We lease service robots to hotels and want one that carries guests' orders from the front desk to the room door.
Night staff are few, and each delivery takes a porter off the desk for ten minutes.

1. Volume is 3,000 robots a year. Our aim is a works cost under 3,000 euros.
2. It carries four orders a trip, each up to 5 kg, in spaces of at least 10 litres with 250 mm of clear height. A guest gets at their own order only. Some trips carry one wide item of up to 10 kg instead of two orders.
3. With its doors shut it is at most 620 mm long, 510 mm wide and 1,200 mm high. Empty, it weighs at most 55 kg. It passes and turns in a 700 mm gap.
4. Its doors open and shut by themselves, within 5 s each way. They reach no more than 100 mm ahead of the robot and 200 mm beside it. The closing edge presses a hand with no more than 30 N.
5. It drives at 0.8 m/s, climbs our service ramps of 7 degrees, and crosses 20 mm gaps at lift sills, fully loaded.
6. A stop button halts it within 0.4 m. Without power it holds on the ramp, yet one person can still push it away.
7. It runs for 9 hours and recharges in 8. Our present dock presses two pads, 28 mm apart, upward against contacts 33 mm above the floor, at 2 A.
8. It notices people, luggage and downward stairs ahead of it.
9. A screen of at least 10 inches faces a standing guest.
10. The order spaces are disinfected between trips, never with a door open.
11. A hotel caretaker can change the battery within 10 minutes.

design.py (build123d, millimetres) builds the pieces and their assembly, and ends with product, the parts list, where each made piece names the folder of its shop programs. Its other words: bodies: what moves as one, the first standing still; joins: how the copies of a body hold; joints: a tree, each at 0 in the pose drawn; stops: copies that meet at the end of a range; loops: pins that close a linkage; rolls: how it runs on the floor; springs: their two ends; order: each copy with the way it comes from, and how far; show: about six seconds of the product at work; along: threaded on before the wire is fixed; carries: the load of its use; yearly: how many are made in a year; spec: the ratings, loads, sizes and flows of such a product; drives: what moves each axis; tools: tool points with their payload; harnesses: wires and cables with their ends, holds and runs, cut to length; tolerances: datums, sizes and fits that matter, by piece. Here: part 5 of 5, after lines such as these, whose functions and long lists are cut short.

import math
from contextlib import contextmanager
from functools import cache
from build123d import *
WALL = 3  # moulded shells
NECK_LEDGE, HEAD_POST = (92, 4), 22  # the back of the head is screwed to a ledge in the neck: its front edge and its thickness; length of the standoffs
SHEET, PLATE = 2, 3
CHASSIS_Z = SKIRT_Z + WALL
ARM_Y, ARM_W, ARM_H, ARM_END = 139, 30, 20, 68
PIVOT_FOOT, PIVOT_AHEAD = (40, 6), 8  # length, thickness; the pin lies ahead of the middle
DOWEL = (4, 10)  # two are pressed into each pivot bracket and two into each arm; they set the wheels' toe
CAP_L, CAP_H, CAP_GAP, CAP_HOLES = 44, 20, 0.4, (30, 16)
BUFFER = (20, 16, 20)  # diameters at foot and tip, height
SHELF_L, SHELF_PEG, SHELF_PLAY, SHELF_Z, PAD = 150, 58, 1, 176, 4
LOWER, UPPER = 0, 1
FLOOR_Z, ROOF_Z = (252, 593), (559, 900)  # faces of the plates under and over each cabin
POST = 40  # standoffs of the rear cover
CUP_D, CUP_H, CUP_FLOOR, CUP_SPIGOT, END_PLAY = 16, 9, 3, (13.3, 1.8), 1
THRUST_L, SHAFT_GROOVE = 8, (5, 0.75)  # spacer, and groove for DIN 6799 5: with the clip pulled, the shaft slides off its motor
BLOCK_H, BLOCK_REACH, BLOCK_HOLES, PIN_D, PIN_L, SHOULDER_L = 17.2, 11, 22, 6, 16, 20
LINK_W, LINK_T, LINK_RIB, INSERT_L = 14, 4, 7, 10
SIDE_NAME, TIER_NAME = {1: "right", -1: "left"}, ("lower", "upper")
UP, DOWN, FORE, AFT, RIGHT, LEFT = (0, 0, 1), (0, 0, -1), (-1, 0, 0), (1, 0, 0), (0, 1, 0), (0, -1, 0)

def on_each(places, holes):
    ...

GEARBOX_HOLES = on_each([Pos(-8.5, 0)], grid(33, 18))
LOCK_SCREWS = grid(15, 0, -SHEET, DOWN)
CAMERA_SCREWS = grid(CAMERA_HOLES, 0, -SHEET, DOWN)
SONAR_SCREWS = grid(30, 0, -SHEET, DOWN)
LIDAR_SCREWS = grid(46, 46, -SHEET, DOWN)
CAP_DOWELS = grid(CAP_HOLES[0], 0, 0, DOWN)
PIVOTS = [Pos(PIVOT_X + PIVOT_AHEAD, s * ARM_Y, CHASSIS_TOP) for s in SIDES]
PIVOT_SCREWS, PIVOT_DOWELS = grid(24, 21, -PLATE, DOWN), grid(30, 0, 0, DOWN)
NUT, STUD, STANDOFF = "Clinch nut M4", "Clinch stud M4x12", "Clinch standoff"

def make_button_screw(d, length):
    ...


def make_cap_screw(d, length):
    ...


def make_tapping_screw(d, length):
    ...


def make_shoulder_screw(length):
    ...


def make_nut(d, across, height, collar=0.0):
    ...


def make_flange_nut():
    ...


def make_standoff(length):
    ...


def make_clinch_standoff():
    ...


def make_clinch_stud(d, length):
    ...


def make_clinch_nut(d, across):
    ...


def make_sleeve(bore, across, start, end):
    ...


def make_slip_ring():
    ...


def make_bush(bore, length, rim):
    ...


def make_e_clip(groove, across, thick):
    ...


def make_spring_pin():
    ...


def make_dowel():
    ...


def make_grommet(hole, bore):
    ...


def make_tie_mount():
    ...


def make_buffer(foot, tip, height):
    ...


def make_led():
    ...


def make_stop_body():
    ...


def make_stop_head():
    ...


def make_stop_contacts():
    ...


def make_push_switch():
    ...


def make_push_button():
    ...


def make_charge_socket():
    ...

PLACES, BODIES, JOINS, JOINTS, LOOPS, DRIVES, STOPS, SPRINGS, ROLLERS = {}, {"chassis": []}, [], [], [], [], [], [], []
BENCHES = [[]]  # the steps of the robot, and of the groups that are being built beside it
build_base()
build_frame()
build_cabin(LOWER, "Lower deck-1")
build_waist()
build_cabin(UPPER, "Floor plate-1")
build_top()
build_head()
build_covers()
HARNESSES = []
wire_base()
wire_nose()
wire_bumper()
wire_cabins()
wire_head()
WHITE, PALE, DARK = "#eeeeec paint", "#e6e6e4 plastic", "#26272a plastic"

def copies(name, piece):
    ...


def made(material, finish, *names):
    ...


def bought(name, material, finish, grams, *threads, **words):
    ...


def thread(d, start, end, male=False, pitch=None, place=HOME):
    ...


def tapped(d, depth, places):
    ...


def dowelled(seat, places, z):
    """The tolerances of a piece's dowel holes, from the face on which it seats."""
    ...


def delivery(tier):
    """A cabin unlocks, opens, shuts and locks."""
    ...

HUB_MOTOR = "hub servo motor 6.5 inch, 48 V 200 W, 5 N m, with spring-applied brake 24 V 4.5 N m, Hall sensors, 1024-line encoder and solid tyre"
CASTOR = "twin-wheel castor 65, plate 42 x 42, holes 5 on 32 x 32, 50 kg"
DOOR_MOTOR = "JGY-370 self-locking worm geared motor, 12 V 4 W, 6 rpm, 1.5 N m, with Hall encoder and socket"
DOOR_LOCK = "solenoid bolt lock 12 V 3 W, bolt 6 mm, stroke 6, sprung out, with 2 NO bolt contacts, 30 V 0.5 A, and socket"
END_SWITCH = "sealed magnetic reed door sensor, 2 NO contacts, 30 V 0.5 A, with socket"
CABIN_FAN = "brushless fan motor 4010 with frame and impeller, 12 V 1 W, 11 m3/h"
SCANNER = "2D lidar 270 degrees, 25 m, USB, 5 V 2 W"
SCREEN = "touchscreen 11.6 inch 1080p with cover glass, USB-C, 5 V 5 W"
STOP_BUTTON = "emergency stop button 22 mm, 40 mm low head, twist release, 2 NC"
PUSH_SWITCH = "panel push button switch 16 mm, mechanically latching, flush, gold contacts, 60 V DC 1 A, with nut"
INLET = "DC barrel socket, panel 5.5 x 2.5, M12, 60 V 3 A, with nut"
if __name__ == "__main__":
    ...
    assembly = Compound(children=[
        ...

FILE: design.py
        *copies("Corner lamp", make_led()),  # Corner lamp
        *copies("Stop button body", make_stop_body()),  # Stop button body
        *copies("Stop button head", make_stop_head()),  # Stop button head
        *copies("Stop button nut", make_nut(22, 26, 6)),  # Stop button nut
        *copies("Stop button contacts", make_stop_contacts()),  # Stop button contacts
        *copies("Power switch", make_push_switch()),  # Power switch
        *copies("Power switch button", make_push_button()),  # Power switch button
        *copies("Power switch nut", make_nut(16, 19, 3)),  # Power switch nut
        *copies("Release switch", make_push_switch()),  # Release switch
        *copies("Release switch button", make_push_button()),  # Release switch button
        *copies("Release switch nut", make_nut(16, 19, 3)),  # Release switch nut
        *copies("Charge socket", make_charge_socket()),  # Charge socket
        *copies("Charge socket nut", make_nut(12, 14, 2.5)),  # Charge socket nut
        *copies("Rubber stop", make_buffer(*BUFFER)),  # Rubber stop
        *copies("Arm bush", make_bush(10, 10, 18)),  # Arm bush
        *copies("Shaft bush", make_bush(6, 4, 12)),  # Shaft bush
        *copies("Hinge bush", make_bush(6, 10, 12)),  # Hinge bush
        *copies("Large grommet", make_grommet(20, 15)),  # Large grommet
        *copies("Small grommet", make_grommet(12, 8)),  # Small grommet
        *copies("Slip ring", make_slip_ring()),  # Slip ring
        *copies("Thrust spacer", make_sleeve(6.2, CUP_D, 0, THRUST_L)),  # Thrust spacer
        *copies("Threaded insert", make_sleeve(5, 6, -INSERT_L, 0)),  # Threaded insert
        *copies("Clinch standoff", make_clinch_standoff()),  # Clinch standoff
        *copies("Clinch stud M4x10", make_clinch_stud(4, 10)),  # Clinch stud M4x10
        *copies("Clinch stud M4x12", make_clinch_stud(4, 12)),  # Clinch stud M4x12
        *copies("Clinch nut M4", make_clinch_nut(4, 7.9)),  # Clinch nut M4
        *copies("Clinch nut M5", make_clinch_nut(5, 8.7)),  # Clinch nut M5
        *copies("Tie mount", make_tie_mount()),  # Tie mount
        *copies("Waist standoff", make_standoff(30)),  # Waist standoff
        *copies("Cover standoff", make_standoff(POST)),  # Cover standoff
        *copies("Head standoff", make_standoff(HEAD_POST)),  # Head standoff
        *copies("Shoulder screw", make_shoulder_screw(SHOULDER_L)),  # Shoulder screw
        *copies("Spring pin", make_spring_pin()),  # Spring pin
        *copies("E-clip 5", make_e_clip(5, 11, 0.7)),  # E-clip 5
        *copies("E-clip 8", make_e_clip(8, 16, 1)),  # E-clip 8
        *copies("Dowel", make_dowel()),  # Dowel
        *copies("Nut M5", make_nut(5, 8, 4.7)),  # Nut M5
        *copies("Flange nut M5", make_flange_nut()),  # Flange nut M5
        *copies("Lock nut M4", make_nut(4, 7, 3.2, 1.8)),  # Lock nut M4
        *copies("Lock nut M5", make_nut(5, 8, 4.7, 1.5)),  # Lock nut M5
        *copies("Tapping screw 2.9x9.5", make_tapping_screw(2.9, 9.5)),  # Tapping screw 2.9x9.5
        *copies("Tapping screw 3.5x16", make_tapping_screw(3.5, 16)),  # Tapping screw 3.5x16
        *copies("Screw M2x4", make_cap_screw(2, 4)),  # Screw M2x4
        *copies("Screw M3x10", make_button_screw(3, 10)),  # Screw M3x10
        *copies("Screw M3x6", make_button_screw(3, 6)),  # Screw M3x6
        *copies("Screw M3x8", make_button_screw(3, 8)),  # Screw M3x8
        *copies("Screw M4x10", make_button_screw(4, 10)),  # Screw M4x10
        *copies("Screw M4x12", make_button_screw(4, 12)),  # Screw M4x12
        *copies("Screw M4x16", make_button_screw(4, 16)),  # Screw M4x16
        *copies("Screw M4x35", make_button_screw(4, 35)),  # Screw M4x35
        *copies("Screw M4x6", make_button_screw(4, 6)),  # Screw M4x6
        *copies("Screw M4x8", make_button_screw(4, 8)),  # Screw M4x8
        *copies("Screw M5x10", make_button_screw(5, 10)),  # Screw M5x10
        *copies("Screw M5x12", make_button_screw(5, 12)),  # Screw M5x12
        *copies("Screw M5x16", make_button_screw(5, 16)),  # Screw M5x16
        *copies("Screw M6x16", make_cap_screw(6, 16)),  # Screw M6x16
        *copies("Screw M6x30", make_cap_screw(6, 30)),  # Screw M6x30
    ])

product = {
    "name": "Hotel delivery robot",
    "yearly": 3000,
    "pieces": {
        **made("structural steel S355", "black paint", "Chassis plate", "Castor bridge", "Castor shoe", "Spring tower"),
        **made("galvanised steel DX51D", "zinc steel", "Base wall", "Front bulkhead", "Rear bulkhead", "Battery tray", "Computer shelf", "Sensor bracket", "Fascia bracket", "Camera bracket"),
        **made("steel DC01", WHITE, "Middle deck", "Floor plate", "Top deck"),
        **made("aluminium 5052-H32", "aluminium", "Right side frame", "Left side frame", "Spine"),
        **made("aluminium 5052-H32", "black paint", "Lower deck"),
        **made("aluminium 5052-H32", WHITE, "Head plate"),
        **made("aluminium 6061-T6", "anodised aluminium", "Swing arm", "Pivot bracket", "Axle cap"),
        **made("aluminium 6063-T6", WHITE, "Door carrier", "Hinge block"),
        **made("stainless steel 303", "stainless steel", "Pivot pin", "Link pin", "Stop pin", "Lower door shaft", "Upper door shaft"),
        **made("acetal (POM)", "black plastic", "Spring seat"),
        **made("acetal (POM)", "white plastic", "Shaft cup"),
        **made("PA6", "black plastic", "Contact block"),
        **made("brass C360", "nickel", "Charging contact"),
        **made("spring steel", "blackened steel", "Wheel spring"),
        **made("rubber EPDM", "black rubber", "Floor pad"),
        **made("foam", "black foam", "Lower seal", "Upper seal", "Screen tape"),
        **made("ABS", WHITE, "Base cover", "Right lower shell", "Left lower shell", "Right upper shell", "Left upper shell", "Rear cover", "Shoulder", "Right lower leaf", "Left lower leaf", "Right upper leaf", "Left upper leaf"),
        **made("PC-ABS", WHITE, "Head cover", "Head rim"),
        **made("ABS", DARK, "Bumper", "Skirt", "Waist band", "Slot liner"),
        **made("ASA", PALE, "Header", "Right lower panel", "Left lower panel", "Right upper panel", "Left upper panel", "Lower liner", "Upper liner"),
        **made("ASA", PALE, "Divider", "Upper divider", "Divider grip"),
        **made("PP", PALE, "Tray"),
        **made("TPE", "black rubber", "Fan duct"),
        **made("PVC", PALE, "Divider rail"),
        **made("PA6-GF30", PALE, "Right guide link", "Left guide link"),
        **made("PC", "#2458d8 plastic", "Right corner lens", "Left corner lens"),
        **made("PC", "#8d8fa6 plastic", "Light strip"),
        **made("PC", "#101216 plastic", "Brow window"),
        **made("FR4", "green plastic", "Power board", "Door board", "Motion board"),
        "Hub stator": bought(HUB_MOTOR, "steel", "steel", 1650),
        "Hub rotor": bought(HUB_MOTOR, "aluminium", "aluminium", 1100),
        "Tyre": bought(HUB_MOTOR, "rubber", "black rubber", 450),
        "Castor plate": bought(CASTOR, "zinc steel", "zinc steel", 60),
        "Castor fork": bought(CASTOR, "zinc alloy", "black paint", 70),
        "Castor wheels": bought(CASTOR, "PA6", "black plastic", 110),
        "Battery": bought("lithium-ion battery pack 48 V 15 Ah with protection board, thermistor, CAN gauge and handle", "ABS", "#24466e plastic", 4200),
        "Navigation computer": bought("fanless computer 12 V 12 W with CAN, USB and Ethernet", "aluminium", "black paint", 450),
        "Motor driver": bought("two-channel hub servo driver 15 to 60 V, 20 A, CAN, with stop input, two brake outputs and a brake release input", "aluminium", "dark grey paint", 480),
        "Display computer": bought("display computer 12 V 6 W with Wi-Fi, 4G and built-in aerials", "ABS", "dark grey plastic", 180),
        "Lidar base": bought(SCANNER, "aluminium", "aluminium", 150, *tapped(3, 7, LIDAR_SCREWS)),
        "Lidar head": bought(SCANNER, "PC", "black plastic", 40),
        "Stereo camera": bought("stereo depth camera, USB, 5 V 1.5 W", "aluminium", "black paint", 30, *tapped(3, 6, CAMERA_SCREWS)),
        "Sonar": bought("ultrasonic range sensor, two transducers, 5 V 0.1 W", "ABS", "black plastic", 20, *tapped(3, 6, SONAR_SCREWS)),
        "Cliff sensor": bought("infrared time-of-flight cliff sensor, 3.3 V 0.07 W", "ABS", "black plastic", 4),
        "Contact strip": bought("safety contact strip 14 x 13, hollow, self-adhesive, 2-wire", "rubber", "#3a3b3e rubber", 75),
        "Tail strip": bought("safety contact strip 14 x 20, hollow, self-adhesive, 2-wire", "rubber", "#3a3b3e rubber", 95),
        "Cover glass": bought(SCREEN, "glass", "#0d0e10 paint", 200),
        "Display panel": bought(SCREEN, "glass", "#1c1f5e paint", 520),
        "Door motor": bought(DOOR_MOTOR, "zinc alloy", "zinc alloy", 157, *tapped(3, -5, GEARBOX_HOLES)),
        "Door motor shaft": bought(DOOR_MOTOR, "steel", "steel", 8.6),
        "Door lock": bought(DOOR_LOCK, "zinc steel", "zinc steel", 30, *tapped(3, 5, LOCK_SCREWS)),
        "Lock bolt": bought(DOOR_LOCK, "steel", "nickel", 6),
        "End switch": bought(END_SWITCH, "PBT", "white plastic", 4),
        "Magnet": {"bought": "MAGNET 6x3"},
        "Fan frame": bought(CABIN_FAN, "PBT", "black plastic", 10),
        "Fan rotor": bought(CABIN_FAN, "PBT", "dark grey plastic", 6.8),
        "UV lamp": bought("guarded UV-C LED lamp 12 V 3 W", "aluminium", "aluminium", 70),
        "Speaker": bought("boxed loudspeaker 8 ohm 2 W", "ABS", "black plastic", 20),
        "Light bar": bought("addressable LED light bar 5 V 1 W, self-adhesive", "PC", "white plastic", 6),
        "Corner lamp": {"bought": "LED 5", "finish": "blue plastic"},
        "Stop button body": bought(STOP_BUTTON, "PA6", "grey plastic", 14, thread(22, -13, -0.5, True, 1.5)),
        "Stop button head": bought(STOP_BUTTON, "PA6", "red plastic", 14),
        "Stop button nut": bought(STOP_BUTTON, "PA6", "grey plastic", 4, thread(22, 0, 6, pitch=1.5)),
        "Stop button contacts": bought(STOP_BUTTON, "PA6", "grey plastic", 28),
        **{f"{use} switch{part}": words for use in ("Power", "Release") for part, words in (
            ("", bought(PUSH_SWITCH, "stainless steel", "black paint", 14, thread(16, -15, 0, True, 1))), (" button", bought(PUSH_SWITCH, "stainless steel", "black paint", 2)),
            (" nut", bought(PUSH_SWITCH, "brass", "nickel", 3, thread(16, 0, 3, pitch=1))))},
        "Charge socket": bought(INLET, "PA6", "black plastic", 5, thread(12, -12, 0, True, 1)),
        "Charge socket nut": bought(INLET, "brass", "nickel", 1.5, thread(12, 0, 2.5, pitch=1)),
        "Rubber stop": bought("conical rubber bump stop 20 x 20, stud M6 x 6", "rubber", "black rubber", 14, thread(6, 0, -6, True)),
        "Arm bush": bought("flanged plain bush 10 x 12 x 10, flange 18, plastic", "filled PA6", "dark grey plastic", 0.7),
        "Shaft bush": bought("flanged plain bush 6 x 8 x 4, flange 12, plastic", "filled PA6", "dark grey plastic", 0.2),
        "Hinge bush": bought("flanged plain bush 6 x 8 x 10, flange 12, plastic", "filled PA6", "dark grey plastic", 0.4),
        "Large grommet": bought("rubber grommet for a 20 mm hole, 20 x 15, 2 mm panel", "rubber", "black rubber", 2, flexible=True),
        "Small grommet": bought("rubber grommet for a 12 mm hole, 12 x 8, 2 mm panel", "rubber", "black rubber", 0.9, flexible=True),
        "Tie mount": bought("self-adhesive cable tie mount 19 x 19", "PA6", "white plastic", 0.9),
        "Slip ring": bought("tolerance ring 12 x 13.5 x 6, light series, slips at 1.2 N m", "stainless spring steel 301", "stainless steel", 0.3, flexible=True),
        "Thrust spacer": bought("plain spacer 6.2 x 16 x 8", "PA6", "white plastic", 1.6),
        "Threaded insert": {"bought": "INSERT M5x10"},
        STANDOFF: {"bought": "STANDOFF M3x10"},
        **{name: {"bought": f"{'STUD' if 'stud' in name else 'CLINCH'} {name.split()[-1]}"} for name in PLACES if name.startswith(("Clinch stud", "Clinch nut"))},
        "Waist standoff": bought("threaded pillar M4 x 30", "brass", "brass", 9, thread(4, 0, 10), thread(4, 30, 20)),
        "Cover standoff": bought("threaded pillar M4 x 40", "brass", "brass", 12, thread(4, 0, 10), thread(4, POST, POST - 10)),
        "Head standoff": bought("threaded pillar M4 x 22", "brass", "brass", 6, thread(4, 0, 10), thread(4, HEAD_POST, HEAD_POST - 10)),
        "Shoulder screw": bought("shoulder screw 6 x 20, M5, ISO 7379, 12.9", "alloy steel 12.9", "blackened steel", 8.2, thread(5, -2.4, -9.5, True)),
        "Flange nut M5": bought("flanged lock nut M5, DIN 6926", "steel", "zinc steel", 2, thread(5, 0, 7.1)),
        "Spring pin": bought("spring pin 4 x 18, ISO 8752", "spring steel", "blackened steel", 1.1),
        **{f"E-clip {d}": {"bought": f"DIN6799 {d}"} for d in (5, 8)},
        "Dowel": {"bought": f"ISO2338 {DOWEL[0]}x{DOWEL[1]}"},
        "Nut M5": {"bought": "ISO4032 M5"},
        **{f"Lock nut M{d}": {"bought": f"ISO10511 M{d}"} for d in (4, 5)},
        **{name: {"bought": f"{'ISO4762' if name[7] in '26' else 'ISO7380'} {name[6:]}"} for name in PLACES if name.startswith("Screw M")},
        **{name: {"bought": f"TAPPING {name.split()[-1]}"} for name in PLACES if name.startswith("Tapping")},
    },
    "bodies": BODIES,
    "joins": JOINS,
    "joints": JOINTS,
    "loops": LOOPS,
    "stops": STOPS,
    "springs": SPRINGS,
    "drives": DRIVES,
    "rolls": {"along": list(FORE), "wheels": ROLLERS},
    "tools": [{"on": f"{TIER_NAME[tier].capitalize()} liner-1", "at": [-30, 0, FLOOR_Z[tier] + PAD + WALL], "payload_kg": 10} for tier in (LOWER, UPPER)],
    "carries": [{"on": ["Lower liner-1"], "newtons": 100}, {"on": ["Tray-1"], "newtons": 100}],
    "tolerances": {"Swing arm": dowelled((0, 0, 0), CAP_DOWELS, ARM_H / 2), "Axle cap": dowelled((0, 0, -CAP_H), CAP_DOWELS, -CAP_H / 2),
                   "Pivot bracket": dowelled((0, 0, 0), PIVOT_DOWELS, PIVOT_FOOT[1] / 2),
                   "Chassis plate": dowelled(PIVOTS[0].position, on_each(PIVOTS, PIVOT_DOWELS), CHASSIS_Z + PLATE / 2)},
    "harnesses": HARNESSES,
    "order": BENCHES[0],
    "show": [{"move": {"roll": 500}, "seconds": 1.5}, *delivery(UPPER), *delivery(LOWER), {"move": {"roll": 0}, "seconds": 1.5}],
    "spec": {"size": [565, 459, 1081], "grams": 48000, "volts": 48, "watts": 60, "run_hours": 9},
}
